We rent serving robots to noodle and family restaurants, keep them running and pay for their repairs. We need a new three-tray robot that carries dishes from the kitchen to the table by itself.

1. Volume: 3,000 a year, at no more than €5,500 each.
2. Three open trays for 10 kg each, reached from both sides by seated guests, with rims 500 to 1,100 mm above the floor. Each takes two bowls side by side, 150 mm across and 100 mm tall.
3. A guest may lean on a tray's rim with 200 N. The robot must not tip or break, even when empty.
4. Our aisles are 700 mm wide. It turns on the spot within a 600 mm circle and is at most 1,450 mm tall, table sign included.
5. At most 65 kg empty, since two people lift it into a van.
6. 1 m/s with full trays, on flat tile or vinyl, and up ramps of 5 degrees.
7. A 10-hour shift on one charge, at a mean draw of 50 W. It runs on 48 V and charges at 3 A, from our two-pin 16 mm round plugs and from our docks. These have two spring fingers 116 mm apart, with tips 40 mm above the floor and 45 mm behind the robot's nose.
8. It finds its way by the reflective labels on our ceilings, avoids people and chairs, and shows and speaks messages.
9. A stop button works without software. From full speed with full trays the robot then stops within 1 m on the level, and staff can push it aside.
10. Spilled soup must not reach the electrics. No cables outside.
11. One technician changes a battery, drive wheel or circuit board on site in 30 minutes, with the trays in place.
12. The maker does sheet metal, plastics moulding and some machining. It has no welding, and allows one slide per mould at most.

# The design

**What the restaurant asks of the machine**

Full, the robot weighs about 55 + 30 = 85 kg. On a 5° ramp, with 2% rolling drag, it needs 85 × 9.81 × (0.087 + 0.02) = 89 N. Picking up speed at 0.5 m/s² adds 43 N, so 132 N in all. The empty robot is the worst case for tipping when a guest leans on it.

**Turning in the aisle, and staying upright**

1. *Round base, 500 mm across.* A square of that width sweeps 707 mm. A square that turns within 600 mm is only 424 mm wide, too little for 390 mm trays with a pillar at each end.

2. *Drive wheels on the middle axis, with four castors around them.* With the axle 100 mm further back, the nose would swing at 290 + 100 = 390 mm, a 780 mm circle. Here the nose reaches furthest, 290 mm from the axis.

3. *Sprung drive wheels.* Six rigid wheels would leave the driven pair hanging at the foot of a ramp. With castors touching 136 mm ahead and 182 mm behind, the floor there falls away by 136 × 182 × 0.087 / 318 = 6.8 mm. I give 10 mm of travel each way. Each wheel's aluminium carrier slides on two 12 mm hardened posts in ball bushes, between rubber stops.

4. *Four springs of 2 N/mm, preloaded to 55 N each.* With 8.5 kg of wheels and carriers (83 N), the tyres press down with 303 N. The 132 N thrust needs a friction of 0.44, or 0.53 at a ramp's foot. Stiffer preload would grip better but lift weight off the castors, which keep the robot upright. They hold 540 − 303 = 237 N when it is empty. With castors turned inward to 97 mm, that resists 237 × 0.097 = 23 N m. A 200 N lean at 179 mm asks for 200 × 0.082 = 16 N m.

**Moving 85 kg at a rental price**

5. *Bought hub motors with 172 mm tyres.* Each wheel needs 132 × 0.086 / 2 = 5.7 N m, and the motor is rated at 7 N m. At 1 m/s it turns at 111 rpm. A geared motor with belt and separate wheel bearings means more parts to buy and replace, so price and repair both favour the hub.

6. *Electrical braking.* A spring-applied brake would hold on a ramp, but staff could not push the robot without releasing it. Instead, relays that fall when power fails load the windings with 1.5 ohms a phase. One stop-button contact drops the motor relay. The other shuts the gate drivers and lets the brake relays fall, without firmware.

7. *48 V, 12 Ah pack.* 576 Wh / 50 W = 11.5 h. Two brass strips under the nose meet the dock's fingers at 36 mm above the floor, pressing them down 4 mm. The strips reach from 37 to 90 mm behind the nose. Between them, a window in their insulator passes the front skirt's middle screw and its driver.

**Three trays that both sides can reach**

8. *A closed loop with front and rear pillars.* A single rear column would take 100 N × 0.215 m = 21.5 N m from every full tray. Two pillars share the load and leave both sides open.

9. *Steel cradles under aluminium uprights.* Two 4.76 mm gussets run beneath the window's floor. Full trays, 12 kg of tower and a lean put about 290 N on each end. The weakest section, 105 mm inboard of the uprights, is 32 mm deep: 290 × 105 / (4.76 × 32² / 6) = 37 MPa. The four 20 mm uprights save 3 kg over steel, high up where it counts.

10. *ABS trays on folded steel carriers.* The upper trays overhang their carriers by most of their width, so they have 15 mm cross ribs every 20 mm. A lean gives 200 × 134 = 26,800 N mm. If ten of 19 ribs share it, at 150 mm³ each, the stress is 18 MPa; ABS yields near 40, less when warm. The carrier's near side takes 200 × 224 / 90 = 498 N. All at mid-span, that gives 498 × 430 / 4 / 260 = 206 MPa, close to the steel's 235. Silicone mats stop bowls sliding and slow their heat's way into the ABS.

**Shells that pay for themselves and come off**

11. *Moulded ABS, 3 mm thick.* Twenty moulds at an assumed €20,000 cost €44 a robot over three years. About 1.5 m² of 1.5 mm steel shell would add 13 kg and break the 65 kg limit.

12. *Drum and cone parted into front and rear halves.* Whole rings could not come off past the tower. Cross holes that would need further slides are drilled in jigs.

13. *A roof over the boards.* The upper deck is closed except for three cable glands. Foam tape and grommets seal the window's floor above it.

**Seeing and being seen**

14. The lidar looks through a 14 mm slot, 230 mm up, with over 200° of view. That plane misses table edges, so a stereo camera under the screen looks 12° down. An infrared camera in the roof reads the labels. A 7-inch screen and two loudspeakers address guests. A pressure-sensing foam edge, 44 mm deep, wraps the nose. By the time a person is 0.5 m ahead, the controller must have slowed the robot to 0.25 m/s, which is still to be programmed. Full, it then brings 85 × 0.25² / 2 = 2.7 J. Spent over 30 mm of foam, that is a mean push of 90 N; an edge that gives only 5 mm would make it 540 N.

15. Head cables run inside the pillars, tied to the uprights. Motor cables rise in slack bows through grommets, so the suspension can move.

**Making**

- Chassis plates, cradles, carriers, brackets: steel, laser-cut and bent, joined by screws, clinch nuts and tapped holes because there is no welding. Zinc plated; tray carriers powder coated.
- Board plate: bare aluminium, so the computer sheds heat into it.
- Posts: turned bar, tapped at both ends. Guide posts are also ground.
- Wheel carriers and axle clamps: aluminium flat bar, milled and reamed.
- Uprights: extrusion, sawn and drilled.
- Shells and trays: injection moulded with draft and at most one slide. Mats: pressed silicone.
- Coil springs, circuit boards, rubber and foam parts: made to drawing by suppliers, since the maker does none of these.
- Bought: motors, castors, ball bushes, battery, computer, lidar, cameras, screen, loudspeakers, safety edge, switches, glands and fasteners.

**Assembly and service**

1. Fit castors, dock contacts, lower posts and suspension to the bottom plate.
2. Add battery box, socket panel and loudspeakers. The middle deck then preloads the springs.
3. Fit slot floor, light ring, motors, lidar and battery, then the board plate with its electronics.
4. Fit upper deck, collar, cradles, uprights, upper tray carriers and top bridge.
5. Add pillar skins, roof and linings, then the low carrier, trays and mats.
6. Close cone, drum and skirt.

For a battery, five screws free the rear drum and skirt, and two more its lid. It slides out rearward. The cone halves come off for the boards in the base, and the roof, held by two screws, for the one in the head. A motor drops out below after its plugs, cable tie and four clamp screws are undone.

**Check against the brief**

1. Price: not costed yet; parts, assembly and the new brakes must be priced before release. Moulded ABS, hub motors and stock sheet gauges serve it.
2. Trays: met. Rims stand at 573, 734 and 965 mm; the tightest clear height is 112 mm, above the lowest mat. Two bowls take 300 mm of its 347 mm width, and 10 kg weighs half of the lean under 3.
3. Lean: tipping met. On the level, 23 N m stand against 16 N m. Across a 5° ramp the castors alone don't hold the empty robot. It rocks on its springs until a rubber stop brings the downhill tyre to bear, 195 mm out, after 10 / (195 − 97) = 0.10 rad, or about 6°. At 11° in all, and with the mass centre taken as high as 0.5 m, it holds 540 × (0.191 − 0.095) = 52 N m. A lean on the top rim asks for 200 × (0.176 + 0.184 − 0.191) = 34 N m. Rocking under a sudden lean is to be tested. The trays' strength is calculated and still to be tested, with hot bowls aboard. Their carriers need thicker sheet unless a closer sum, with a full tray, shows that the ribs spread the load enough.
4. Size: met, 580 mm turning circle, which also clears the 700 mm aisles, and 1,278 mm with the sign.
5. Mass: 55 kg estimated without the new brakes; to be tested by weighing.
6. Speed and ramp: torque met. Grip on wet tile is to be tested. Holding on a ramp without power is missed.
7. Shift: met with a new pack, 11.5 h; one that has lost more than 13% of its capacity misses it and must be replaced by then. The coils that hold the new brakes open may add 576 / 10 − 50 = 7.6 W on average, and less as the pack ages; whether they keep to that is still to be checked. Dock contact height and reach met, and spacing too: the fingers touch 58 mm off centre, on strips from 16 to 92 mm. The two-pin 16 mm socket carries 7 A, so charging at 3 A is met.
8. Navigation, and how well guests read and hear the messages: to be tested. The safety edge's push is calculated and still to be tested.
9. Stop: about 0.7 m estimated; to be tested. Pushing it aside at 0.3 m/s takes about 17 + 0.3 × 56 / 0.7 = 41 N as drawn; with the new brakes it hangs on their hand release.
10. Spills: to be tested. No cable shows outside.
11. Service time: to be tested.
12. Maker's limits: met, with no weld and at most one slide per mould.

Weak spots. All stay open, and I can't accept the first:

- There is no holding brake, so without power the robot runs down a 5° ramp, at an estimated 0.7 m/s. Before release the drive wheels need spring-applied brakes after all, which staff can release by hand for pushing and which don't lift the rear castors as they bite. Their torque, hand release, wiring and room at the hubs are to be worked out; the model has no such brakes yet.
- A full robot's castors climb only about 3 mm from rest. The front pair carries about 304 N, so 3 mm takes 164 N, which is all of the rated thrust. Higher door strips need a ramp; whether there are any is still to be asked of the buyer.
- With its mass centre near 0.5 m, braking at 1 m/s² down 5° asks for 79 N m. The castors hold 72 N m, so the rear ones would lift. The controller must read the slope from its inertial unit and brake at 0.6 m/s² there, which asks for 62 N m and is still to be programmed.

design.py (build123d, millimetres) builds the pieces and their assembly, and ends with product, the parts list, where each made piece names the folder of its shop programs. Its other words: bodies: what moves as one, the first standing still; joins: how the copies of a body hold; joints: a tree, each at 0 in the pose drawn; flexible: thin and springy; stops: copies that meet at the end of a range; rolls: how it runs on the floor; springs: their two ends; order: each copy with the way it comes from, and how far; show: about six seconds of the product at work; along: threaded on before the wire is fixed; carries: the load of its use; yearly: how many are made in a year; spec: the ratings, loads, sizes and flows of such a product; drives: what moves each axis; tools: tool points with their payload; harnesses: wires and cables with their ends, holds and runs, cut to length. Part 1 of 4:

FILE: design.py
"""Three-tray restaurant delivery robot. It drives toward -y on two sprung hub motors and four castors."""
import functools
import math

from build123d import *


# ---------------------------------------------------------------- general
WALL = 3  # mouldings
RIB = 1.8
SEAM = 0.2  # gap between shells
LOOP_SEAM = 0.7  # and between the long mouldings of the loop body
GLUE = 0.05  # bond line
DRAFT = 1
SHEET, THIN_PLATE, DECK_T, PLATE_T = 2.28, 3.04, 4.76, 6.35  # stock gauges
CLEAR = {3: 3.4, 4: 4.5, 5: 5.5, 6: 6.6, 8: 9}  # ISO 273 medium clearance holes
PITCH = {3: 0.5, 4: 0.7, 5: 0.8, 6: 1, 8: 1.25, 12: 1.5}  # M12: the cable glands' fine thread, EN 60423
TAP_DRILL = {3: 2.5, 4: 3.3, 5: 4.2, 6: 5, 8: 6.8, 12: 10.5}
CLINCH_HOLE = {3: 4.2, 4: 5.4, 5: 6.4, 6: 8.7}  # for self-clinching nuts
BOSS_D, PILOT_D = 8, 3.3  # for 4.2 mm screws in plastic
FAR = 300  # beyond every shell
UP = (Align.CENTER, Align.CENTER, Align.MIN)
DOWN = (Align.CENTER, Align.CENTER, Align.MAX)
SIDES = (1, -1)


def corners(pitch_x, pitch_y):
    return [(sx * pitch_x / 2, sy * pitch_y / 2) for sx in SIDES for sy in SIDES]


# ---------------------------------------------------------------- levels of the chassis
PLATE_Z = 70  # the castors' height
LOWER_POST_L, UPPER_POST_L, POST_D = 129, 226, 19.05
SPACER_H, SLOT_H, COLLAR_STANDOFF_L = 27, 14, 45
PLATE_TOP = PLATE_Z + PLATE_T
MID_Z = PLATE_TOP + LOWER_POST_L
MID_TOP = MID_Z + DECK_T
RING_Z = MID_TOP + SPACER_H  # ceiling of the lidar slot
FLOOR_TOP = RING_Z - SLOT_H  # its floor
BOARD_PLATE_Z = RING_Z + WALL
BOARD_PLATE_TOP = BOARD_PLATE_Z + THIN_PLATE
UPPER_Z = MID_TOP + UPPER_POST_L
UPPER_TOP = UPPER_Z + DECK_T
CONE_TOP = UPPER_Z
WAIST_Z = UPPER_TOP + COLLAR_STANDOFF_L + WALL

# ---------------------------------------------------------------- base shells; profiles are (radius, height)
BASE_R = 250
DRUM_Z, DRUM_TOP = PLATE_Z - WALL, 217
DRUM = ((241, DRUM_Z), (246.5, 135), (BASE_R, DRUM_TOP))
FLANGE_R = 218  # inner edge of the flanges of drum and skirt
CASTOR_NOTCH_X, CASTOR_NOTCH_R = (105, 162), 231.3  # in these flanges
SHELL_SCREW_R, SHELL_SCREW_ANGLES = 227, (-60, -26, 0, 26, 60)
WELL_X, WELL_Y = 224, 89  # room for the drive wheels
SKIRT_R, SKIRT_Z = 235, 54
GUARD_X0, GUARD_X, GUARD_Y, GUARD_Z, GUARD_CORNER, GUARD_FLARE = 196, 245, 106, 22, 28, 15  # the skirt's flared wheel guards
EDGE_LEAD, EDGE_ANGLE = 40, 59  # the foam safety edge stands so far ahead of the hard shells, and switches within 5 mm
EDGE_BACK_R, EDGE_TOP = 246, 98.5  # above the skirt it stands just clear of the drum, which backs it when pressed
EDGE_R = BASE_R + EDGE_LEAD
REFLECTOR_ANGLE, REFLECTOR_SPAN, REFLECTOR_H, REFLECTOR_SUNK, REFLECTOR_PROUD = 74, 20, 12, 1.2, 1  # beside the safety edge's ends
PORT_ANGLE, PORT_W, PORT_H, PORT_Z = 22, 34, 66, 126  # rear window for switch and socket, beside the battery's way out
SPEAKER_ANGLE, SPEAKER_R, SPEAKER_Z = 37, 228, 132
OPENING_R = 128  # cable opening in slot floor and light ring
SLOT_WALL_R, SLOT_APEX, SLOT_SWEEP = 237, 145, 20  # the wall behind the lidar
SPACERS = [(s * x, y) for s in SIDES for x, y in ((128, -80), (120, 150))]
RING_R, RING_H, LIGHT_ANGLE = 238, 16, 34
LED_R, LED_Z, LED_H = 222, BOARD_PLATE_Z + 3, 8
CONE = ((243, 250), (228, 300), (204, 357), (174, CONE_TOP))
COLLAR = ((174, CONE_TOP + SEAM), (169, 462), (167, WAIST_Z))
NECK_R, NECK_X, COLLAR_SPIGOT_R = 137, 110, 162.8  # flanges of cone and collar
COLLAR_STANDOFFS = corners(240, 90)
HANGER_R, HANGER_ANGLE, HANGER_SLOT = 149, 30, 6  # the front cone's flange slides onto two shoulder screws
HANGER_HEAD, HANGER_SHOULDER, HANGER_THREAD_L = (8.5, 2.4), (5.5, 3.1), 6  # DIN 923 M4
CONE_FOOT, CONE_FOOT_X, CONE_FOOT_Z = (16, 18), 226, RING_Z + RING_H + 0.5  # its two feet reach back under the rear cone
CONE_FEET = [(side * CONE_FOOT_X, CONE_FOOT[1] / 2) for side in SIDES]
LUG_ANGLE, LUG_W, LUG_END, LUG_AT, LUG_NOTCH_X = 45, 14, 10, 0.88, (106, 129)  # the rear cone's two lugs, so far up its profile
BADGE_W, BADGE_H, BADGE_CORNER, BADGE_Z, BADGE_T, BADGE_SPIGOT = 89, 82, 36, 353, 2, 50

# ---------------------------------------------------------------- loop body
CAPSULE = ((159, 479), (188, 517), (219, 582), (239, 680), (245, 835), (244, 980), (231, 1082), (190, 1162), (119, 1204), (0, 1215))
BAND = 118  # half the width of pillars and roof
FLARE_Z, FLARE_W, FLARE_H = 600, 62, 101  # the quarter ellipse by which the band widens to the waist
WINDOW_Y, WINDOW_Z0, WINDOW_Z1, WINDOW_R0, WINDOW_R1 = 196, 520, 1190, 150, 178
LINING_DRAFT, RIM_R = 0.6, 4
ROOF_X, ROOF_Z = BAND - WALL - LOOP_SEAM, 1082  # seams beside and under the roof
SKIN_TOP = ROOF_Z - LOOP_SEAM
HEAD_SEAM_Y = -80  # seam behind the screen
PANEL_W, PANEL_Z, PANEL_CORNER, PANEL_T = 175, 1018, 24, 2  # sensor panel
PANEL_OPENING, PANEL_OPENING_Z = (84, 42), 1044  # which it blanks
LEDGE_DEPTH = 4.4  # of the ledges behind panel and roof
SKIN_SCREW_X, SKIN_SCREW_Z = 83, (680, 891, 1000)
LINING_SCREW_Z = (695, 915)
LINING_HOLE, SCREW_FLANGE = 6, (9.4, 0.8)  # oversize under flanged heads: the linings float 1 mm on the frame, the skins 0.9 on them
TAPE_T = 1  # foam in the seam of the window's floor
SCREEN_Y, SCREEN_Z, SCREEN_LEAN = -186, 1164, 41
GLASS_W, GLASS_H, GLASS_CORNER, GLASS_T, BEZEL = 186, 119, 13, 1.8, 3
GLASS_TAPE_T, GLASS_TAPE_INSET = 0.5, 0.5  # double-sided acrylic foam tape under the glass, so far inside the edges of glass and window
LCD_W, LCD_H, LCD_T = 165, 100, 6  # 7 inch panel
LCD_ACTIVE = (154, 86)
LCD_WINDOW = (LCD_W + 1, LCD_H + 1)
SCREEN_BOX, SCREEN_BOX_X = (24, 30, 7), 66
POD_FOOT_Y, POD_FOOT_Z, POD_FOOT_LEAN, POD_FOOT_W, POD_FOOT_H, POD_BOW = -78, 1120, 61, 236, 270, 32
LENS_X, LENS_Y, LENS_Z, LENS_D, LENS_DIMPLE = 40, -225.5, 1101, 6, 9  # the depth camera's two eyes in the screen's chin
CAMERA_Y, CAMERA_D = -40, 40  # ceiling camera
STOP_Y, STOP_Z, STOP_PAD_R = 175, 1189, 18
SIGN_Y, SIGN_L, SIGN_TOP = 115, 70, 1278

# ---------------------------------------------------------------- trays; heights are those of the rims
TRAY_Z, TRAY_W, TRAY_L, TRAY_END_W, TRAY_H, TRAY_SUNK = (734, 965), 364, 390, 174, 22, 4
LOW_TRAY_Z, LOW_TRAY_W, LOW_TRAY_L, LOW_TRAY_H, LOW_TRAY_SUNK = 573, 356, 260, 19, 2
TRAY_RIB_PITCH, TRAY_BELLY, BELLY_X = 20, 6, 68  # over the carrier the ribs reach below the rim
TRAY_SCREWS, LOW_TRAY_SCREWS = (50, 280), (90, 160)  # pitches in x and y
CARRIER_H, CARRIER_BOLT_H = 22, 14
MAT_T, MAT_INSET = 2, 4.5
LIP, LIP_L, LOW_LIP_Z = ((0, 0), (5, 0), (5, 1), (1, 7), (0, 7)), 70, 580  # black lips on the pillars, which shed drips onto the trays
LOW_CARRIER_EDGE = ((98, -CARRIER_H), (98, -16), (122, -5), (122, 0))  # (y, z); it lies wholly above the window's floor
LOW_CARRIER_Z, LOW_CARRIER_WINDOW = LOW_TRAY_Z - LOW_TRAY_H - CARRIER_H, (60, 36)
STILTS, STILT_D, STILT_BORE, STILT_L = corners(100, 64), 10, 5.3, 20  # its spacers, which pass that floor in grommets
STILT_GROMMET = (14, 9.5, 18)  # hole, bore, flange

# ---------------------------------------------------------------- catalogue units
# swivel castor
CASTOR_D = 50  # wheel diameter
CASTOR_W = 20  # tread width
CASTOR_H = 70  # total height, floor to plate top
CASTOR_PL = 60  # plate length
CASTOR_PW = 60  # plate width
CASTOR_PT = 2  # plate thickness
CASTOR_HX = 48  # bolt holes apart, along the plate's length
CASTOR_HY = 48  # bolt holes apart, along its width
CASTOR_HOLE = 6.2  # bolt hole
CASTOR_OFF = 23  # axle behind the swivel axis
CASTOR_HUB = 25  # hub length, between the fork's legs
CASTOR_AXLE = 6  # axle bolt
CASTOR_T = 2  # fork sheet thickness
CASTOR_RACE = 40  # diameter of the swivel bearing
CASTOR_RH = 8  # height of the swivel bearing

# linear ball bush LM12UU
BUSH_BORE = 12  # shaft diameter (h6, hardened)
BUSH_OD = 21  # outer diameter
BUSH_L = 30  # length
BUSH_SPAN = 23  # over the retaining ring grooves
BUSH_RING = 1.3  # groove width
BUSH_ROOT = 20  # groove diameter

# cable gland M12
GLAND_D = 12  # thread
GLAND_THREAD_L = 8  # its length
GLAND_FLATS = 15  # hexagon
GLAND_HEX_H = 3.5  # its height
GLAND_CAP = ((6, 5.5), (8.4, 5.5), (8.4, 16), (6, 22))  # (radius, height)
GLAND_BORE = 6.5  # of the body
GLAND_SEAL = (4.4, 8, 6)  # the seal as tightened: bore, where it starts, length; it closes to 3

# emergency stop button, 16 mm
ESTOP_D = 16  # threaded body in the hole
ESTOP_COLLAR = 20  # collar diameter
ESTOP_COLLAR_H = 5  # collar height
ESTOP_HEAD = 30  # mushroom head diameter
ESTOP_HEAD_H = 14  # head height
ESTOP_RISE = 27  # head's top above the panel, without a key
ESTOP_TRAVEL = 4  # travel to the latch
ESTOP_KEY_D = 0  # lock barrel in the head, 0 for twist release
ESTOP_PANEL = 2  # panel thickness that it is drawn for
ESTOP_MAX_PANEL = 3.5  # thickest panel
ESTOP_NUT = 20  # fixing ring diameter
ESTOP_NUT_H = 4  # fixing ring height
ESTOP_DEEP = 28  # depth behind the panel's front, without solder tabs
ESTOP_BLOCK_W = 8.8  # width of one contact block
ESTOP_BLOCK_L = 17.8  # length of the contact blocks
ESTOP_BLOCKS = 2  # contact blocks side by side
ESTOP_SCREW = 0  # head of a terminal screw, turned from behind (0: solder tabs)
ESTOP_TERM_W = 2.8  # solder tab's width (0: screw terminals)
ESTOP_TERM_T = 0.5  # solder tab's thickness
ESTOP_TERM_L = 6  # solder tab's length

# main switch
SWITCH_HOLE = 20  # hole in the panel
SWITCH_BEZEL = 23  # bezel's diameter
SWITCH_LIP = 2  # bezel's height above the panel
SWITCH_PANEL_MIN = 0.8  # thinnest panel
SWITCH_PANEL_MAX = 2.5  # thickest panel
SWITCH_DEPTH = 14  # body behind the panel's front, without terminals
SWITCH_BALL = 16.6  # rocker's diameter
SWITCH_TIP = 10  # rocker's tilt to either side
SWITCH_TABS = [(0, -3.5), (0, 3.5)]  # terminals' places
SWITCH_TAB = 4.8  # terminals' width
SWITCH_TAB_T = 0.8  # terminals' thickness
SWITCH_TAB_L = 8  # terminals' length

# GX16 charge socket
GX_RING = 2  # pins on the circle
GX_MID = 0  # pins in the middle, 0 or 1
GX_PC = 7.6  # pins' circle
GX_PIND = 2  # pin diameter
GX_THREAD = 16  # thread, pitch 1 mm
GX_FRONT = 11.5  # from the panel's back to the front end
GX_FLANGE = 19  # flange diameter
GX_FT = 2.5  # flange thickness
GX_REAR = 16  # diameter behind the flange
GX_BACK = 7.5  # from the panel's back to the insert's end
GX_CUP = 4.5  # length of the solder cups
GX_L = 23.5  # length overall
GX_INSIDE = 13.2  # bore for the plug
GX_NUT = 18  # nut across flats
GX_NUTT = 2  # nut thickness

# loudspeaker
LOUDSPEAKER_W = 52  # frame's width, both ways
LOUDSPEAKER_DEEP = 32  # depth behind the flange
LOUDSPEAKER_CUT = 48  # cut-out
LOUDSPEAKER_PITCH = 42  # between the screw holes, both ways
LOUDSPEAKER_HOLE = 3.4  # screw hole
LOUDSPEAKER_TRAY = 18  # basket depth
LOUDSPEAKER_MAG = 40  # magnet diameter
LOUDSPEAKER_MAG_T = 8  # magnet thickness
LOUDSPEAKER_MAG_ID = 20  # magnet's hole
LOUDSPEAKER_PLATE = 3  # thickness of each steel plate at the magnet

# ---------------------------------------------------------------- running gear
WHEEL_R, WHEEL_W, TRACK = 86, 50, 390
HUB_R, MAGNET_R, STATOR_R, YOKE_R, STACK, HUB_W, HUB_COVER_T = 68, 61.5, 58, 40, 22, 48, 4
SLOTS, POLES, AIR_GAP = 27, 30, 0.5
TOOTH_W, TOOTH_ROOT_R, TOOTH_TIP, TOOTH_GAP = 6, 44.5, 1.5, 2.5  # parallel teeth, wound through the gaps between their tips
BACK_IRON_R, BACK_IRON_W = 65.5, 24  # steel ring, cast into the shell, that closes the magnets' flux
BEARING_BORE, BEARING_D, BEARING_W, BEARING_Z = 17, 35, 10, 16  # 6003-2RS
AXLE_D, AXLE_FLAT, AXLE_L, AXLE_BORE = 16, 6.5, 79, 8  # the flat from the axis, the length from the tread's middle
BLOCK, BLOCK_H, BLOCK_L, BLOCK_X = 44.45, 63.5, 130, 140  # wheel carrier, of flat bar
CLAMP_L, CLAMP_H, CLAMP_GAP, CLAMP_SCREWS = 50, 25.4, 0.5, (26, 34)
DOWEL_D, DOWEL_L, DOWEL_IN, DOWEL_FIT = 5, 16, 10, 0.02  # two dowels set the axle's toe: so much tight in the carrier, and free in the clamp
DOWELS = [(0, side * CLAMP_SCREWS[1] / 2) for side in SIDES]
GUIDE_X, GUIDE_Y, GUIDE_D, GUIDE_FLATS, GUIDE_FLAT_L, GUIDE_FLAT_END = 148, 50, BUSH_BORE, 10, 10, 5  # spanner flats, so far from the top
GUIDE_SEAT_D, GUIDE_SEAT = GUIDE_D + 0.03, 2  # reamed seats in bottom plate and middle deck
BUSH_SEAT_D, BUSH_LEAD_IN, BUSH_PITCH, BUSH_PROUD = BUSH_OD + 0.03, 0.3, 40, 1  # two bushes on each post, bonded with retaining compound
STOP_WASHER_D, STOP_WASHER_BORE, STOP_WASHER_T = 20, 11.6, 5
SLEEVE_D, SLEEVE_BORE = 19.05, 12.7
# 2 N/mm and 55 N each: the drive wheels grip for their rated thrust, and over half of the empty body's weight stays on the castors
SPRING_D, SPRING_WIRE, SPRING_COILS, SPRING_FREE = 27, 2.2, 8, 77.5
BLOCK_Z = WHEEL_R + AXLE_FLAT
BLOCK_TOP = BLOCK_Z + BLOCK_H
BUSH_Z = BLOCK_Z - BUSH_PROUD
SPRING_L = MID_Z - BLOCK_TOP
TRAVEL = BUSH_Z - STOP_WASHER_T - PLATE_TOP
SLEEVE_Z = BUSH_Z + BUSH_PITCH + BUSH_L + TRAVEL + STOP_WASHER_T
SLEEVE_L = MID_Z - SLEEVE_Z
GUIDE_L = LOWER_POST_L + 2 * GUIDE_SEAT
CASTOR_R, CASTOR_ANGLE = 199, 37
CASTOR_ANGLES = (CASTOR_ANGLE, -CASTOR_ANGLE, 180 - CASTOR_ANGLE, CASTOR_ANGLE - 180)
GUIDES = corners(2 * GUIDE_X, 2 * GUIDE_Y)
ACCESS_D = 13  # holes for the driver, in line with the screws of guide posts and lidar bracket

# ---------------------------------------------------------------- chassis and what it carries
PLATE_R, MID_R, UPPER_R, BOARD_PLATE_R = 236, 234, 160, 208
LOWER_POSTS, UPPER_POSTS = corners(170, 200), corners(160, 140)
POST_THREAD, GUIDE_THREAD, THREAD_L, END_CHAMFER = 8, 6, 18, 0.5  # blind threads
GROMMET, CABLE_BUSH = (30, 24, 37), (22.2, 19.5, 25.5)  # hole, bore, flange
MID_GROMMETS = [*corners(100, 140), (80, -40), (-80, -40)]
GLANDS = [(40, -95), (-40, -95), (40, 95)]  # the upper deck is a closed roof over the boards
CABLE_BUSH_AT, LEAD_NOTCH_X = (0, -170), 84
BATTERY, BATTERY_PLAY, BATTERY_FUSE, BATTERY_FUSE_X = (110, 230, 85), 1, (14, 8, 3), -22
PAD, PAD_CORNER, PAD_Z, PAD_SQUEEZE = (90, 30, 6), 5, 22, 2
BOX_L, BOX_FOOT, BOX_SCREWS = 170, 22, corners(142, 140)  # the pack slides into this tunnel from the rear
BOX_H, BOX_END = BATTERY[2] + BATTERY_PLAY, BATTERY[1] / 2 + PAD[2] - PAD_SQUEEZE
LID_W, LID_H, LID_WINDOW, LID_SCREWS = 100, 110, (70, 24), [(side * 35, 101) for side in SIDES]
TAB, TAB_PITCH, TAB_SLOT = (20, 5), 60, (21, 7)  # the box's front wall and the lid hook into the bottom plate
BATTERY_Z = PLATE_TOP
BATTERY_SOCKET_Z = BATTERY_Z + 55
LIDAR_Y, LIDAR_W, LIDAR_H, LIDAR_HEAD_D, LIDAR_HEAD_H, LIDAR_WINDOW_H = -185, 60, 40, 48, 24, 10
LIDAR_Z = FLOOR_TOP + SLOT_H / 2 - LIDAR_H - LIDAR_HEAD_H / 2  # its beam runs in the middle of the slot
LIDAR_HOLE = LIDAR_HEAD_D + 3
LIDAR_SCREWS, LIDAR_BRACKET_X = corners(40, 40), 49
LIDAR_BRACKET_SCREWS = [(side * LIDAR_BRACKET_X, LIDAR_Y) for side in SIDES]
FOOT_L, FOOT_HOLE = 26, 17  # of the small brackets, from their faces
SOCKET_PANEL_R, SOCKET_PANEL_W, SOCKET_PITCH, SOCKET_FOOT_PITCH, SPEAKER_FOOT_PITCH = 235, 42, 32, 28, 20
SWITCH_H, SOCKET_H = [PORT_Z - PLATE_TOP + side * SOCKET_PITCH / 2 for side in SIDES]
DOCK_Y, DOCK, DOCK_POST_X, DOCK_POST_L = -209, (184, 55, 11), 20, 25
DOCK_LEAD = 17.5  # the middle of insulator and contacts lies so far ahead of their screws, to reach the fingers under the nose
DOCK_WINDOW = 24  # in the insulator, under the middle drum screw
DOCK_Z = PLATE_Z - DOCK_POST_L - WALL
DOCK_POST_Y = 2.5  # behind the contacts' screws
DOCK_POSTS = [(side * DOCK_POST_X, DOCK_Y + DOCK_POST_Y) for side in SIDES]
CONTACT, CONTACT_GAP, CONTACT_RELIEF = (76, 53), 32, 7
CONTACT_X, CONTACT_PITCH, TERMINAL_X, TERMINAL_WINDOW = 58, 48, 68, (32, 11)  # the contacts' screws
COMPUTER_Y, COMPUTER, COMPUTER_FOOT, COMPUTER_SCREWS = -140, (130, 80, 36), 3.5, corners(146, 60)
COMPUTER_STUDS, GROUND_STUD = [(x, COMPUTER_Y + y) for x, y in COMPUTER_SCREWS], (-135, 122)
STANDOFF_L, STANDOFF_D, BOARD_T, BOARD_MARGIN = 10, 4.2, 1.6, 5
STANDOFF_STUD = 8  # of the hexagon standoffs
POWER_BOARD, DRIVE_BOARD, CONTROL_BOARD, HEAD_BOARD = (160, 90), (80, 120), (56, 100), (90, 64)
POWER_BOARD_Y, DRIVE_BOARD_X, BOND_HOLE = 142, 148, 3
POWER_SOCKETS = {"J1": (50, -34, 0), "J2": (70, 20, 90), "J3": (-70, 20, 90), "J4": (-50, -34, 180), "J5": (-72, -21.4, 270),  # x, y, angle
                 "J6": (28, -34, 0), "J7": (-28, -34, 0), "J8": (-14, -34, 0), "J9": (6, -34, 0), "J10": (-74, -10, 0)}
DRIVE_SOCKETS = {"J1": (0, 0, 270), "J2": (-4.6, -56, 180), "J3": (17, -50, 0), "J4": (-33, 36, 90)}
CONTROL_SOCKETS = {"J1": (0, 43, 0), "J2": (21, 22, 90), "J3": (-21, 22, 90), "J4": (0, -43, 0), "J5": (-21, -28, 90), "J6": (21, -28, 90)}
HEAD_SOCKETS = {"J1": (-39, 10, 270), "J2": (-41, -10, 270), "J3": (41, -14, 90), "J4": (41, 0, 90), "J5": (41, 14, 90)}
CABLE_WINDOWS, CABLE_WINDOW, TIE_SLOT_X, TIE_SLOT_PITCH = corners(134, 114), 68, 38, 12

# ---------------------------------------------------------------- tower frame
UPRIGHT, UPRIGHT_X, UPRIGHT_Y, UPRIGHT_Z, UPRIGHT_L, UPRIGHT_EDGE, UPRIGHT_THREAD_L = 20, 55, 215, 670, 362, 1, 11
CRADLE_X = UPRIGHT_X + UPRIGHT / 2
CRADLE_EDGE = ((58, UPPER_TOP), (58, UPPER_TOP + 24), (112, 478), (116, 497), (150, 501), (183, 545), (203, 590), (216, 650), (222, 680), (222, 762))  # (y, z)
CRADLE_FOOT_L, CRADLE_FOOT_SCREWS, CRADLE_SCREW_Z = 40, corners(188, 88), (682, 750)
SHELF_X, SHELF_L, SHELF_Z, SHELF_RELIEF = 38, 84, LOW_CARRIER_Z - STILT_L, 6  # bent inward, under the low carrier's spacers
CARRIER_BOLT_Z = [z - TRAY_H - CARRIER_H + CARRIER_BOLT_H for z in TRAY_Z]
BRIDGE_Y = UPRIGHT_Y - UPRIGHT / 2
BRIDGE_Z, BRIDGE_KNEE, BRIDGE_TOP, BRIDGE_W, BRIDGE_SCREW_Z = 990, 1090, 1197, 100, (1000, 1022)
BRIDGE_NECK_Z = 1048
DEPTH_CAMERA, DEPTH_CAMERA_TILT, LENS_L = (94, 12, 7), 12, 8
CAMERA_PITCH, CAMERA_EAR_T = 66, 2.5

# ---------------------------------------------------------------- sockets of bought units: the plug, and the plane of the mouth
MOUTHS = {"XT60": (15.9, 8.6, 8), "USB-A": (12.5, 5.1, 12), "USB-C": (8.4, 2.6, 6.5), "JST XH 2": (7.6, 6, 7), "JST PH 2": (6.1, 4.8, 5),  # width, height, depth
          "JST PH 3": (8.1, 4.8, 5), "JST GH 4": (6.6, 4.3, 4)}
COMPUTER_PORTS = {**{name: (kind, Plane((x, COMPUTER[1] / 2, 16), (1, 0, 0), (0, 1, 0)))
                     for name, kind, x in (("right speaker", "JST PH 2", -32), ("supply", "JST XH 2", -12), ("serial", "JST PH 3", 6), ("left speaker", "JST PH 2", 32))},
                  **{name: ("USB-A", Plane((COMPUTER[0] / 2, y, 16), (0, 1, 0), (1, 0, 0))) for name, y in (("lidar", 14), ("head", -10))}}
BATTERY_PORT = "XT60", Plane((0, BATTERY[1] / 2, BATTERY_SOCKET_Z - BATTERY_Z), (1, 0, 0), (0, 1, 0))
LIDAR_PORT = "USB-C", Plane((14, LIDAR_W / 2, 14), (1, 0, 0), (0, 1, 0))
DEPTH_CAMERA_PORT = "JST GH 4", Plane((DEPTH_CAMERA[0] / 2, 0, -LENS_L - DEPTH_CAMERA[2] / 2), (0, 1, 0), (1, 0, 0))
CEILING_CAMERA_PORT = "JST GH 4", Plane((0, -CAMERA_D / 2 - 4, 5), (1, 0, 0), (0, -1, 0))
SCREEN_PORT = "JST GH 4", Plane((SCREEN_BOX_X, SCREEN_BOX[1] / 2, -LCD_T - SCREEN_BOX[2] / 2), (1, 0, 0), (0, 1, 0))


# ================================================================ shared forms
def slope(degrees):
    return math.tan(math.radians(degrees))


def round_base(radius, degrees):
    """The place at an angle from straight ahead."""
    return radius * math.sin(math.radians(degrees)), -radius * math.cos(math.radians(degrees))


def leaning(y, z, lean):
    """A plane that faces forward and leans back from upright."""
    return Plane(Location((0, y, z), (90 - lean, 0, 0)))


def ring(section, span=360):
    """A polygon of (radius, height) turned about z, evenly to both sides of straight ahead."""
    with BuildPart() as part:
        with BuildSketch(Plane.XZ.rotated((0, 0, -90 - span / 2))):
            with BuildLine():
                Polyline(*section, close=True)
            make_face()
        revolve(axis=Axis.Z, revolution_arc=span)
    return part.part


def slab(x0=-FAR, x1=FAR, y0=-FAR, y1=FAR, z0=0, z1=1300):
    return Solid.make_box(x1 - x0, y1 - y0, z1 - z0, Plane((x0, y0, z0)))


@functools.cache
def lobe(profile, inset=0):
    """The solid inside a smooth profile, or inside one that lies so much further in. Open ends run 5 mm on."""
    closed = profile[-1][0] == 0
    points = [Vector(p) for p in profile]
    curve = Edge.make_spline(points, [(points[1] - points[0]).normalized(), Vector(-1, 0)], scale=False) if closed else Edge.make_spline(points)
    steps = 3 * len(profile)
    points = [curve @ (k / steps) + (curve % (k / steps)).rotate(Axis.Z, 90) * inset for k in range(steps + 1)]
    points = [points[0] - (curve % 0) * 5, *points] + ([] if closed else [points[-1] + (curve % 1) * 5])
    with BuildPart() as part:
        with BuildSketch(Plane.XZ.rotated((0, 0, 180))):
            with BuildLine():
                add(Edge.make_spline(points, [curve % 0, curve % 1], scale=False))
                Polyline(points[0], (0, points[0].Y), *([] if closed else [(0, points[-1].Y)]), points[-1])
            make_face()
        revolve(axis=Axis.Z)
    return part.part


def layer(profile, outer, inner, region):
    """What lies between two depths under a lobe's surface, inside a region."""
    with BuildPart() as part:
        add(region)
        add(lobe(profile, outer), mode=Mode.INTERSECT)
        add(lobe(profile, inner), mode=Mode.SUBTRACT)
    return part.part


def frontal(width, height, corner, z):
    """A rounded rectangle, drawn forward from 100 mm ahead of the middle of the robot."""
    with BuildPart() as part:
        with BuildSketch(Plane.XZ.offset(100)):
            with Locations((0, z)):
                RectangleRounded(width, height, corner)
        extrude(amount=FAR - 100)
    return part.part


def sector(z0, z1, span):
    return ring([(100, z0), (FAR, z0), (FAR, z1), (100, z1)], span)


# ================================================================ base shells
def wheel_well():
    with BuildPart() as well:
        with BuildSketch():
            RectangleRounded(2 * WELL_X, 2 * WELL_Y, 12)
        extrude(amount=PLATE_TOP)
    return well.part


def flange_opening():
    """The inside of the flanges of drum and skirt, with the notches that pass the castors."""
    inner, outer = CASTOR_NOTCH_X
    with BuildPart() as opening:
        with BuildSketch():
            with GridLocations(inner + outer, 0, 2, 1):
                Rectangle(outer - inner, 2 * FAR)
            Circle(CASTOR_NOTCH_R, mode=Mode.INTERSECT)
            Circle(FLANGE_R)
        extrude(amount=PLATE_TOP)
    return opening.part


@functools.cache
def drum_half():
    with BuildPart() as drum:
        add(slab(y1=-SEAM / 2, z0=DRUM_Z, z1=DRUM_TOP))
        add(lobe(DRUM), mode=Mode.INTERSECT)
        add(lobe(DRUM, WALL) & slab(z0=PLATE_Z), mode=Mode.SUBTRACT)
        add([flange_opening(), wheel_well()], mode=Mode.SUBTRACT)
        with Locations(*[round_base(SHELL_SCREW_R, a) for a in SHELL_SCREW_ANGLES]):
            Cylinder(CLEAR[4] / 2, PLATE_TOP, align=UP, mode=Mode.SUBTRACT)
    return drum.part


def make_front_drum():
    seat = layer(DRUM, -WALL, REFLECTOR_SUNK, sector(DRUM_Z - 1, DRUM_Z + REFLECTOR_H + SEAM, REFLECTOR_SPAN + 0.1))
    with BuildPart() as drum:
        add(drum_half())
        for side in SIDES:
            add(seat, rotation=(0, 0, side * REFLECTOR_ANGLE), mode=Mode.SUBTRACT)
    return drum.part


def make_rear_drum():
    with BuildPart() as drum:
        add(drum_half())
        with BuildSketch(Plane.XZ):
            with Locations((round_base(DRUM[0][0], PORT_ANGLE)[0], PORT_Z)):
                RectangleRounded(PORT_W, PORT_H, 8)
            with Locations(*[(round_base(BASE_R - 5, side * SPEAKER_ANGLE)[0], SPEAKER_Z) for side in SIDES]):  # sound slots
                with GridLocations(0, 8, 1, 6):
                    Rectangle(40, 3)
        extrude(amount=FAR, mode=Mode.SUBTRACT)
    return drum.part


def make_reflector():
    with BuildPart() as reflector:
        add(layer(DRUM, -REFLECTOR_PROUD, REFLECTOR_SUNK - GLUE, sector(DRUM_Z, DRUM_Z + REFLECTOR_H, REFLECTOR_SPAN)))
    return reflector.part


def skirt_body(inset=0):
    with BuildPart() as body:
        with BuildSketch(Plane.XY.offset(GUARD_Z)):
            RectangleRounded(2 * (GUARD_X - inset), 2 * (GUARD_Y - inset), GUARD_CORNER - inset)
        extrude(amount=DRUM_Z - GUARD_Z - inset, taper=GUARD_FLARE)
        with Locations((0, 0, GUARD_Z)):
            Cone(SKIRT_R + 0.5 - inset, SKIRT_R - 0.25 - inset, DRUM_Z - GUARD_Z - inset, align=UP)
    return body.part


def skirt_relief():
    """Between its wheel guards the skirt is cut back, so that it passes over the dock."""
    with BuildPart() as relief:
        with BuildSketch(Plane.XZ):
            with Locations((0, GUARD_Z - 1)):
                Trapezoid(2 * GUARD_X0 + 12, SKIRT_Z - GUARD_Z + 1, 80, align=(Align.CENTER, Align.MIN))
            with Locations((0, SKIRT_Z)):
                Trapezoid(14, 8.5, 80, align=(Align.CENTER, Align.MIN))  # notch for the safety edge's lead
        extrude(amount=FAR)
    return relief.part


def make_skirt():
    with BuildPart() as skirt:
        add(skirt_body() & slab(y1=-SEAM / 2))
        add([skirt_body(WALL), skirt_relief(), wheel_well(), flange_opening()], mode=Mode.SUBTRACT)
        with Locations(*[round_base(SHELL_SCREW_R, a) for a in SHELL_SCREW_ANGLES]):
            Cylinder(CLEAR[4] / 2, PLATE_TOP, align=UP, mode=Mode.SUBTRACT)
    return skirt.part


def slot_wall_outline(inset):
    """The closed part of the lidar slot: a circle less the lidar's field of view."""
    apex = inset / math.cos(math.radians(SLOT_SWEEP)) - SLOT_APEX
    with BuildSketch() as outline:
        Circle(SLOT_WALL_R - inset)
        Polygon((0, apex), (FAR, apex + FAR * slope(SLOT_SWEEP)), (FAR, FAR), (-FAR, FAR), (-FAR, apex + FAR * slope(SLOT_SWEEP)), align=None, mode=Mode.INTERSECT)
    return outline.sketch


def make_slot_floor():
    under, lip = FLOOR_TOP - WALL, DRUM_TOP + SEAM
    with BuildPart() as wall:
        extrude(Plane.XY.offset(FLOOR_TOP) * slot_wall_outline(0), SLOT_H, taper=DRAFT)
        extrude(Plane.XY.offset(RING_Z) * slot_wall_outline(2.2), SLOT_H, dir=(0, 0, -1), taper=DRAFT, mode=Mode.SUBTRACT)
    with BuildPart() as floor:
        add(ring([(OPENING_R, FLOOR_TOP), (BASE_R - 12, FLOOR_TOP), (BASE_R - 0.2, lip + 3.5), (BASE_R, lip),  # bevelled rim
                  (BASE_R - 3.4, lip), (BASE_R - 3.6, lip - 5), (BASE_R - 5.2, lip - 5), (BASE_R - 5.5, lip + 1.7),  # tongue inside the drum
                  (BASE_R - 12.5, under), (OPENING_R + 0.1, under)]))
        fillet(floor.edges().filter_by(GeomType.CIRCLE).sort_by(SortBy.RADIUS)[-2], 3)
        add(wall.part)
        with Locations((0, LIDAR_Y, FLOOR_TOP)):
            Hole(LIDAR_HOLE / 2)
        with Locations(*[(x, y, FLOOR_TOP) for x, y in GUIDES]):
            Hole(ACCESS_D / 2)
        with Locations(*[(x, y, under) for x, y in SPACERS]):
            Cone(5.5, 5.2, RING_Z - under, align=UP)
            Cone(5.3, 5.5, under - MID_TOP, align=DOWN)
            Cone(CLEAR[4] / 2 + 0.3, CLEAR[4] / 2 + 0.5, RING_Z - under, align=UP, mode=Mode.SUBTRACT)
            Cone(CLEAR[4] / 2 + 0.5, CLEAR[4] / 2 + 0.3, under - MID_TOP, align=DOWN, mode=Mode.SUBTRACT)
    return floor.part


def make_light_ring():
    top = RING_Z + RING_H
    with BuildPart() as part:
        add(ring([(OPENING_R, RING_Z), (RING_R, RING_Z), (RING_R + 0.5, top), (RING_R - 2, top),
                  (RING_R - 2.5, BOARD_PLATE_Z), (OPENING_R + 0.1, BOARD_PLATE_Z)]))
        add(ring([(RING_R - 2.7, RING_Z - 1), (FAR, RING_Z - 1), (FAR, top + 1), (RING_R - 3, top + 1)], 2 * LIGHT_ANGLE + 0.1), mode=Mode.SUBTRACT)
        add(ring([(LED_R - 2, BOARD_PLATE_Z), (LED_R, BOARD_PLATE_Z), (LED_R - 0.15, top), (LED_R - 1.8, top)], 2 * LIGHT_ANGLE))  # carries the LED strip
        with Locations(*[(x, y, BOARD_PLATE_Z) for x, y in SPACERS]):
            Hole(CLEAR[4] / 2 + 0.3)
        with Locations(*[(x, y, BOARD_PLATE_Z) for x, y in GUIDES]):
            Hole(ACCESS_D / 2)
        with Locations((0, LIDAR_Y, BOARD_PLATE_Z)):
            Hole(LIDAR_HOLE / 2)
        with Locations(*[(x, y, BOARD_PLATE_Z) for x, y in CONE_FEET]):  # bosses for the front cone's feet
            Cone(BOSS_D / 2 + 0.4, BOSS_D / 2 + 0.2, CONE_FOOT_Z - BOARD_PLATE_Z, align=UP)
            Cone(PILOT_D / 2 - 0.1, PILOT_D / 2 + 0.05, CONE_FOOT_Z - BOARD_PLATE_Z, align=UP, mode=Mode.SUBTRACT)
    return part.part


def make_light_diffuser():
    top, foot = RING_Z + RING_H, BOARD_PLATE_Z
    with BuildPart() as diffuser:
        add(ring([(RING_R - 2.4, RING_Z), (RING_R, RING_Z), (RING_R + 0.5, top), (RING_R - 2, top), (RING_R - 2.4, foot + 2),
                  (RING_R - 10, foot + 2), (RING_R - 10.1, foot), (RING_R - 2.5, foot)], 2 * LIGHT_ANGLE))
    return diffuser.part


def flanged_shell(profile):
    """A shell that narrows upward to a flange."""
    bottom, top = profile[0][1], profile[-1][1]
    with BuildPart() as shell:
        add(lobe(profile) & slab(z0=bottom, z1=top))
        add(lobe(profile, WALL) & slab(z1=top - WALL), mode=Mode.SUBTRACT)
    return shell.part


@functools.cache
def cone_half():  # parted like the drum, so that boards and fuses are reached with the tower in place
    with BuildPart() as cone:
        add(flanged_shell(CONE) & slab(y1=-SEAM / 2))
        with Locations((0, 0, CONE_TOP)):
            Hole(NECK_R, 2 * WALL)
    return cone.part


def lug_seat():
    """Where a lug's screw sits on the cone's profile, and the way out of the wall there, as (radius, height)."""
    curve = Edge.make_spline([Vector(p) for p in CONE])
    return curve @ LUG_AT, (curve % LUG_AT).rotate(Axis.Z, -90)


def lug_screws():
    at, out = lug_seat()
    return [Rot(0, 0, side * LUG_ANGLE) * Plane((0, -at.X, at.Y), z_dir=(0, -out.X, out.Y)).location for side in SIDES]


def cone_foot(side):
    """A gusset at the front cone's seam, and the foot that reaches back from it."""
    x, (width, length) = side * CONE_FOOT_X, CONE_FOOT
    with BuildPart() as foot:
        with BuildSketch(Plane.XY.offset(CONE_FOOT_Z)):
            with Locations((x + side * width / 2, -SEAM / 2)):
                Rectangle(2 * width, 2 * RIB)
        extrude(amount=80, taper=-LINING_DRAFT)
        add(lobe(CONE, WALL / 2) & slab(y1=-SEAM / 2), mode=Mode.INTERSECT)
        with BuildSketch(Plane.XY.offset(CONE_FOOT_Z)) as sole:
            with Locations((x, length)):
                Rectangle(width, length + SEAM, align=(Align.CENTER, Align.MAX))
            fillet(sole.vertices().group_by(Axis.Y)[-1], 5)
            holes([(x, length / 2)], CLEAR[5])
        extrude(amount=WALL, taper=DRAFT)
    return foot.part


def make_front_cone():
    with BuildPart() as cone:
        add(cone_half())
        add([cone_foot(side) for side in SIDES])
        with BuildSketch(Plane.XY.offset(CONE_TOP)):
            for x, y in [round_base(HANGER_R, side * HANGER_ANGLE) for side in SIDES]:
                SlotCenterPoint((x, y + 15), (x, y - 1), HANGER_SLOT)
        extrude(amount=-WALL, mode=Mode.SUBTRACT)
        with BuildSketch(Plane.XZ):
            with Locations((0, BADGE_Z)):
                Circle(BADGE_SPIGOT / 2 + SEAM)
        extrude(amount=FAR, mode=Mode.SUBTRACT)
    return cone.part


def rear_cone_moulding():
    inner, outer = LUG_NOTCH_X
    with BuildPart() as cone:
        add(cone_half())
        add([lobe(CONE, WALL) & slab(x0, x1, y1=0, z0=CONE_TOP - 2 * WALL) for x0, x1 in ((inner, outer), (-outer, -inner))], mode=Mode.SUBTRACT)
    return cone.part


def make_rear_cone():
    with BuildPart() as cone:
        add(rear_cone_moulding())
        with Locations(*lug_screws()):
            Cylinder(CLEAR[5] / 2, 4 * WALL, mode=Mode.SUBTRACT)  # oversize, to set the seams
    return cone.part


def make_collar():
    r = COLLAR_SPIGOT_R
    with BuildPart() as collar:
        add(flanged_shell(COLLAR))
        add(ring([(r - 2.4, WAIST_Z), (r, WAIST_Z), (r - 0.4, WAIST_Z + 4), (r - 2.3, WAIST_Z + 4)]))  # centres the skins
        with BuildSketch(Plane.XY.offset(WAIST_Z)):
            Circle(NECK_R)
            Rectangle(2 * NECK_X, 2 * FAR, mode=Mode.INTERSECT)
            holes(COLLAR_STANDOFFS, CLEAR[4], Mode.ADD)
        extrude(amount=-WALL, mode=Mode.SUBTRACT)
    return collar.part


def make_badge():
    with BuildPart() as tube:
        with Locations(Location((0, -CONE[0][0], BADGE_Z), (-90, 0, 0))):
            Cone(BADGE_SPIGOT / 2 + 0.3, BADGE_SPIGOT / 2 - 0.6, 70, align=UP)
            Cone(BADGE_SPIGOT / 2 - 2.2, BADGE_SPIGOT / 2 - 1.3, 70, align=UP, mode=Mode.SUBTRACT)
    with BuildPart() as badge:
        add(layer(CONE, -BADGE_T, -GLUE, frontal(BADGE_W, BADGE_H, BADGE_CORNER, BADGE_Z)))
        add(layer(CONE, -1, WALL + 1, tube.part))  # spigot
    return badge.part


# ================================================================ loop body
@functools.cache
def band(inset=0):
    """The loop's outline from the front, drawn through from front to back."""
    with BuildPart() as part:
        with BuildSketch(Plane.XZ):
            with BuildLine():
                flare = EllipticalCenterArc((BAND + FLARE_W, FLARE_Z), FLARE_W + inset, FLARE_H + inset, start_angle=180, arc_size=90)
                low, high = flare.vertices().sort_by(Axis.Y)
                Polyline(tuple(high), (BAND - inset, 1300), (0, 1300), (0, 400), (BAND + FLARE_W, 400), tuple(low))
            make_face()
            mirror(about=Plane.YZ)
        extrude(amount=FAR, both=True)
    return part.part


def window_y(x):
    """Half the window's length; it opens a little toward the sides."""
    return WINDOW_Y + x * slope(LINING_DRAFT)


@functools.cache
def window(depth=0):
    """The right half of the window, widened by a depth into the lining."""
    with BuildPart() as part:
        with BuildSketch(Plane.YZ) as outline:
            with Locations((0, (WINDOW_Z0 + WINDOW_Z1) / 2)):
                Rectangle(2 * (WINDOW_Y + depth), WINDOW_Z1 - WINDOW_Z0 + 2 * depth)
            fillet(outline.vertices().group_by(Axis.Y)[0], WINDOW_R0 + depth)
            fillet(outline.vertices().group_by(Axis.Y)[-1], WINDOW_R1 + depth)
        extrude(amount=FAR)
        draft(part.faces().filter_by(Axis.X, reverse=True), Plane.YZ, -LINING_DRAFT)
    return part.part


def lining_body(depth):
    """The loop's right half down to a depth under its rim and window, before the capsule trims it."""
    with BuildPart() as part:
        add(band(depth) & slab(x0=LOOP_SEAM / 2))
        add(window(depth), mode=Mode.SUBTRACT)
        rim = [e for e in part.edges() if e.bounding_box().min.X > BAND - 10 and max(abs(v.Y) for v in e.vertices()) < FAR - 50]
        fillet(rim, RIM_R - depth)
    return part.part


def lining_notches():
    """Where the upper trays' carriers pass through the pillars, sheltered by the trays and their lips."""
    with BuildPart() as notches:
        with BuildSketch(Plane.YZ):
            with Locations(*[(side * WINDOW_Y, z - TRAY_H - CARRIER_H / 2) for side in SIDES for z in TRAY_Z]):
                Rectangle(16, CARRIER_H + 4)
        extrude(amount=UPRIGHT_X - UPRIGHT / 2 + 1.5, taper=DRAFT)
    return notches.part


@functools.cache
def lining_moulding():
    pad_x = UPRIGHT_X - UPRIGHT / 2 + 2
    with BuildPart() as lining:
        add(lining_body(0))
        add(lining_body(WALL), mode=Mode.SUBTRACT)
        add(lobe(CAPSULE), mode=Mode.INTERSECT)
        add(lining_notches(), mode=Mode.SUBTRACT)
        crest = UPRIGHT_Y - UPRIGHT / 2 + (BAND - WALL - UPRIGHT_X - UPRIGHT / 2 + 1) * slope(LINING_DRAFT)
        root = window_y(BAND) + 0.5
        with BuildSketch(Plane.ZY.offset(WALL - BAND)):  # pairs of ribs that bear on the uprights
            with Locations(*[(z + dz, side * (crest + root) / 2) for z in LINING_SCREW_Z for dz in (-4.5, 4.5) for side in SIDES]):
                Rectangle(2.6, crest - root)
        extrude(amount=BAND - WALL - pad_x, taper=LINING_DRAFT)
    return lining.part


def lining_holes():
    """The screw holes of a lining half: where each starts on the window's face, and its way."""
    walls = [(x, z) for x, heights in ((SKIN_SCREW_X, SKIN_SCREW_Z), (UPRIGHT_X, LINING_SCREW_Z)) for z in heights]
    crown = WINDOW_Z1 + window_y(SKIN_SCREW_X) - WINDOW_Y
    return [((x, side * window_y(x), z), (0, side, 0)) for x, z in walls for side in SIDES] + [((SKIN_SCREW_X, 0, crown), (0, 0, 1))]


def stilt_holes():
    """Where the low carrier's spacers meet the window's floor."""
    return [(x, y, WINDOW_Z0 + WINDOW_Y - window_y(abs(x))) for x, y in STILTS]


def make_lining():
    with BuildPart() as lining:
        add(lining_moulding())
        with Locations(*[Plane(at, z_dir=way) for at, way in lining_holes()]):
            Cylinder(LINING_HOLE / 2, 4 * WALL, mode=Mode.SUBTRACT)
        with Locations(*stilt_holes()[:2]):
            Cylinder(STILT_GROMMET[0] / 2, 4 * WALL, mode=Mode.SUBTRACT)
    return lining.part


def make_tray_lip():
    with BuildPart() as lip:
        with BuildSketch():
            Polygon(*LIP, align=None)
        extrude(amount=LIP_L / 2, both=True)
    return lip.part


def shell_boss(at, way):
    """A screw boss from the back of the lining out to the capsule's wall, cored down to that wall."""
    plane = Plane(at, z_dir=way).offset(WALL + GLUE)
    with BuildPart() as boss:
        with Locations(plane):
            Cone(BOSS_D / 2, BOSS_D / 2 + 0.4, 40, align=UP)
            Cone(PILOT_D / 2 + 0.05, PILOT_D / 2 - 0.3, 40, align=UP, mode=Mode.SUBTRACT)
        add(lobe(CAPSULE, WALL / 2), mode=Mode.INTERSECT)
    return boss.part


@functools.cache
def pillar_skin():
    with BuildPart() as skin:
        add(layer(CAPSULE, 0, WALL, band(WALL + LOOP_SEAM) & slab(y1=-LOOP_SEAM / 2, z0=WAIST_Z, z1=SKIN_TOP)))
        for z in SKIN_SCREW_Z:
            for side in SIDES:
                add(shell_boss((side * SKIN_SCREW_X, -window_y(SKIN_SCREW_X), z), (0, -1, 0)))
    return skin.part


def roof_tongue(side):
    """A tab of a skin that reaches up behind the roof's edge."""
    x0, x1 = sorted((side * 98, side * 112))
    with BuildPart() as tongue:
        add(layer(CAPSULE, PANEL_T, LEDGE_DEPTH, slab(x0, x1, y1=0, z0=ROOF_Z - 8, z1=ROOF_Z + 5)))
        add(slab(z0=SKIN_TOP) - lobe(CAPSULE, WALL + SEAM), mode=Mode.SUBTRACT)
    return tongue.part


def panel_region(margin):
    return frontal(PANEL_W + 2 * margin, 200 + 2 * margin, PANEL_CORNER + margin, PANEL_Z + 100)


def make_front_skin():
    with BuildPart() as skin:
        add(pillar_skin())
        add(layer(CAPSULE, 1, LEDGE_DEPTH, panel_region(4) & slab(z1=SKIN_TOP)))  # ledge behind the sensor panel
        add(panel_region(0.6) - lobe(CAPSULE, PANEL_T + GLUE), mode=Mode.SUBTRACT)
        add(frontal(*PANEL_OPENING, 6, PANEL_OPENING_Z), mode=Mode.SUBTRACT)
        add([roof_tongue(side) for side in SIDES])
    return skin.part


def make_rear_skin():
    with BuildPart() as skin:
        add(pillar_skin())
        add([roof_tongue(side) for side in SIDES])
    return skin.part


def make_sensor_panel():
    with BuildPart() as panel:
        add(layer(CAPSULE, 0, PANEL_T, panel_region(0) & slab(z1=SKIN_TOP)))
    return panel.part


@functools.cache
def pod(inset=0):
    """The screen's housing, from its face down to a foot inside the capsule, with a bowed chin."""
    x, y, corner = POD_FOOT_W / 2 - 0.8 * inset, POD_FOOT_H / 2 - 0.45 * inset, GLASS_CORNER + BEZEL - 0.6 * inset
    with BuildPart() as part:
        with BuildSketch(leaning(SCREEN_Y, SCREEN_Z, SCREEN_LEAN).offset(-inset)):
            RectangleRounded(GLASS_W + 2 * BEZEL - 1.6 * inset, GLASS_H + 2 * BEZEL - 0.9 * inset, corner)
        with BuildSketch(leaning(POD_FOOT_Y, POD_FOOT_Z, POD_FOOT_LEAN).offset(-inset)) as foot:
            with BuildLine():
                Polyline((x, -y), (x, y), (-x, y), (-x, -y))
                ThreePointArc((-x, -y), (0, -y - POD_BOW), (x, -y))
            make_face()
            fillet(foot.vertices(), corner + 10)
        loft(ruled=True)
    return part.part


@functools.cache
def head(inset=0):
    """The capsule with the screen's pod."""
    with BuildPart() as part:
        add(lobe(CAPSULE, inset))
        add(pod(inset))
    return part.part


def dome(inset=0):
    """The capsule with the stop button's pad."""
    with BuildPart() as part:
        add(lobe(CAPSULE, inset))
        with Locations((0, STOP_Y, STOP_Z - inset)):
            Cone(STOP_PAD_R + 6 - inset, STOP_PAD_R - inset, 60, align=DOWN)
    return part.part


def housing_moulding():
    """The front of the head, with the screen's face on z = 0."""
    with BuildPart() as housing:
        with Locations(SCREEN.inverse()):
            add(head() & slab(-ROOF_X, ROOF_X, y1=HEAD_SEAM_Y - SEAM, z0=ROOF_Z))
            add(head(WALL), mode=Mode.SUBTRACT)
        Box(*LCD_WINDOW, 3 * WALL, mode=Mode.SUBTRACT)
    return housing.part


def make_screen_housing():
    with BuildPart() as housing:
        add(housing_moulding())
        with Locations(*[SCREEN.inverse() * at for at in LENSES]):
            CounterSinkHole(LENS_D / 2 + GLUE, LENS_DIMPLE / 2, 2 * WALL, 90)
    return housing.part


def make_screen_tape():
    with BuildPart() as tape:
        with BuildSketch():
            RectangleRounded(GLASS_W - 2 * GLASS_TAPE_INSET, GLASS_H - 2 * GLASS_TAPE_INSET, GLASS_CORNER - GLASS_TAPE_INSET)
            Rectangle(*[size + 2 * GLASS_TAPE_INSET for size in LCD_WINDOW], mode=Mode.SUBTRACT)
        extrude(amount=GLASS_TAPE_T)
    return tape.part


def make_roof():
    with BuildPart() as lap:  # to which the screen's housing is bonded
        add(layer(CAPSULE, PANEL_T, LEDGE_DEPTH, slab(8 - ROOF_X, ROOF_X - 8, HEAD_SEAM_Y - 8, HEAD_SEAM_Y + 4, ROOF_Z)))
        add(slab(y1=HEAD_SEAM_Y) - lobe(CAPSULE, WALL + GLUE), mode=Mode.SUBTRACT)
    with BuildPart() as roof:
        add(dome() & slab(-ROOF_X, ROOF_X, y0=HEAD_SEAM_Y, z0=ROOF_Z))
        add(dome(WALL), mode=Mode.SUBTRACT)
        with BuildSketch(Plane.XY.offset(ROOF_Z)):
            holes([(0, CAMERA_Y)], CAMERA_D + 2, Mode.ADD)
            holes([(0, STOP_Y)], ESTOP_D + 0.2, Mode.ADD)  # IEC 60947-5-1 hole for a 16 mm button
        extrude(amount=FAR, mode=Mode.SUBTRACT)
        (x, y, z), way = lining_holes()[-1]
        add([lap.part, *[shell_boss((side * x, y, z), way) for side in SIDES]])
    return roof.part

# ================================================================ trays and mats
def oval_outline(inset=0):
    x, y = TRAY_END_W / 2, TRAY_L / 2
    with BuildSketch() as outline:
        with BuildLine():
            for s in SIDES:
                ThreePointArc((s * x, -s * y), (s * TRAY_W / 2, 0), (s * x, s * y))
                Line((s * x, s * y), (-s * x, s * y))
        make_face()
        fillet(outline.vertices(), 20)
        if inset:
            offset(amount=-inset)
    return outline.sketch


def square_outline(inset=0):
    with BuildSketch() as outline:
        RectangleRounded(LOW_TRAY_W - 2 * inset, LOW_TRAY_L - 2 * inset, 14 - inset)
    return outline.sketch


def tray(outline, width, height, sunk, ribs, screws):
    """A rimmed deck on bellied cross ribs, with four screw wells down to the carrier's web. The ribs end on z = 0."""
    under, web, rim = height - sunk - WALL, SHEET - CARRIER_H, Plane.XY.offset(TRAY_BELLY)
    with BuildPart() as ribbing:
        with BuildSketch(Plane.YZ):
            with GridLocations(TRAY_RIB_PITCH, 0, ribs, 1):
                Polygon((-RIB / 2, 0), (RIB / 2, 0), (RIB / 2 + 0.2, under), (-RIB / 2 - 0.2, under), align=None)
        extrude(amount=FAR, both=True)
        with BuildSketch(Plane.XZ):
            Polygon((-BELLY_X, 0), (BELLY_X, 0), (width / 2, TRAY_BELLY), (width / 2, under), (-width / 2, under), (-width / 2, TRAY_BELLY), align=None)
        extrude(amount=FAR, both=True, mode=Mode.INTERSECT)
        extrude(Plane.XY.offset(under) * outline(WALL / 2), under, dir=(0, 0, -1), taper=DRAFT, mode=Mode.INTERSECT)
    with BuildPart() as part:
        extrude(rim * outline(), height - TRAY_BELLY, taper=DRAFT)
        fillet(part.edges().group_by(Axis.Z)[-1], 2)
        extrude(Plane.XY.offset(height - sunk) * outline(WALL + 1), sunk, taper=-10, mode=Mode.SUBTRACT)
        extrude(rim * outline(WALL), under - TRAY_BELLY, taper=DRAFT, mode=Mode.SUBTRACT)
        add(ribbing.part)
        with Locations(*[(x, y, web) for x, y in corners(*screws)]):
            Cone(6.7, 7.2, under - web, align=UP)
            Hole(CLEAR[4] / 2)
            with Locations((0, 0, WALL)):
                Cone(4.5, 5, height - web, align=UP, mode=Mode.SUBTRACT)
    return part.part


def make_tray():
    return tray(oval_outline, TRAY_W, TRAY_H, TRAY_SUNK, 19, TRAY_SCREWS)


def make_low_tray():
    return tray(square_outline, LOW_TRAY_W, LOW_TRAY_H, LOW_TRAY_SUNK, 13, LOW_TRAY_SCREWS)


def mat(outline, pitch, count, rib_w, rib_h, flank):
    with BuildPart() as part:
        with BuildSketch(Plane.XZ):
            with Locations((0, MAT_T)):
                with GridLocations(pitch, 0, count, 1):
                    Trapezoid(rib_w, rib_h, flank, align=(Align.CENTER, Align.MIN))
        extrude(amount=FAR, both=True)
        extrude(outline(MAT_INSET + 2), 2 * MAT_T + rib_h, mode=Mode.INTERSECT)
        extrude(outline(MAT_INSET), MAT_T)
    return part.part


def make_mat():
    return mat(oval_outline, 8, 43, 5, 0.7, 20)


def make_low_mat():
    return mat(square_outline, 11, 31, 6, 2, 60)


# ================================================================ chassis
def holes(places, diameter, mode=Mode.SUBTRACT):
    """Round holes in the sketch that is being drawn, or their plugs in a sketch that cuts."""
    with Locations(*places):
        Circle(diameter / 2, mode=mode)


def tapped(d, depth):
    """A blind tapped hole down from z = 0, with the tap drill's run-on and point."""
    core, floor = TAP_DRILL[d] / 2, depth + 3 * PITCH[d]
    return ring([(0, 0), (d / 2, 0), (d / 2, -depth), (core, -depth), (core, -floor), (0, -floor - core * slope(20))])


def bent(points, t):
    """The section of a bent sheet. It lies left of a line through the points; inside radii are one thickness."""
    line = [Vector(p) for p in points]
    lefts = [(b - a).normalized().rotate(Axis.Z, 90) for a, b in zip(line, line[1:])]
    pairs = list(zip([lefts[0], *lefts], [*lefts, lefts[-1]]))
    other = [p + (a + b) * (t / (1 + a.dot(b))) for p, (a, b) in zip(line, pairs)]
    with BuildSketch() as section:
        with BuildLine():
            Polyline(*line, *other[::-1], close=True)
        make_face()
        for p, q, (a, b) in list(zip(line, other, pairs))[1:-1]:
            inner, outer = (q, p) if a.cross(b).Z > 0 else (p, q)
            fillet(section.vertices().sort_by_distance(inner)[0], t)
            fillet(section.vertices().sort_by_distance(outer)[0], 2 * t)
    return section.sketch


def facing_out(radius, degrees, z=0):
    """A place on the base whose -y points outward."""
    return Rot(0, 0, degrees) * Pos(0, -radius, z)


def foot_screws(radius, degrees, pitch, z=0):
    return [facing_out(radius - FOOT_HOLE, degrees, z) * Pos(side * pitch / 2, 0) for side in SIDES]


def bracket_screws(z=0):
    speakers = [place for side in SIDES for place in foot_screws(SPEAKER_R, 180 - side * SPEAKER_ANGLE, SPEAKER_FOOT_PITCH, z)]
    return foot_screws(SOCKET_PANEL_R, 180 + PORT_ANGLE, SOCKET_FOOT_PITCH, z) + speakers


def castor_screws(z=0):
    return [facing_out(CASTOR_R, a, z) * Pos(x, y) for a in CASTOR_ANGLES for x, y in corners(CASTOR_HX, CASTOR_HY)]


def shell_screws(z=0):
    return [facing_out(SHELL_SCREW_R, half + a, z) for half in (0, 180) for a in SHELL_SCREW_ANGLES]


def make_bottom_plate():
    with BuildPart() as plate:
        with BuildSketch() as outline:
            Circle(PLATE_R)
            with PolarLocations(PLATE_R, 2):
                Rectangle(2 * (PLATE_R + 4) - TRACK + WHEEL_W, 2 * WELL_Y, mode=Mode.SUBTRACT)  # wheel
                Rectangle(2 * (PLATE_R + 4 - BLOCK_X) + BLOCK, CLAMP_L + 8, mode=Mode.SUBTRACT)  # axle clamp
                Rectangle(2 * (PLATE_R - LEAD_NOTCH_X), 26, mode=Mode.SUBTRACT)  # motor lead
            fillet(outline.vertices(), 5)
            holes(LOWER_POSTS, CLEAR[8])
            holes(GUIDES, CLEAR[6])
            holes([CABLE_BUSH_AT], CABLE_BUSH[0])
            holes(castor_screws(), 6)
            holes(BOX_SCREWS + DOCK_POSTS, 5)
            holes(shell_screws() + bracket_screws(), 4)
            holes(LIDAR_BRACKET_SCREWS, ACCESS_D)
            with GridLocations(TAB_PITCH, 2 * (BOX_END + SHEET + SEAM) - TAB_SLOT[1], 2, 2):
                Rectangle(*TAB_SLOT, mode=Mode.SUBTRACT)
        extrude(amount=PLATE_T)
        with Locations(*[(x, y, PLATE_T) for x, y in GUIDES]):
            Hole(GUIDE_SEAT_D / 2, GUIDE_SEAT)
    return plate.part
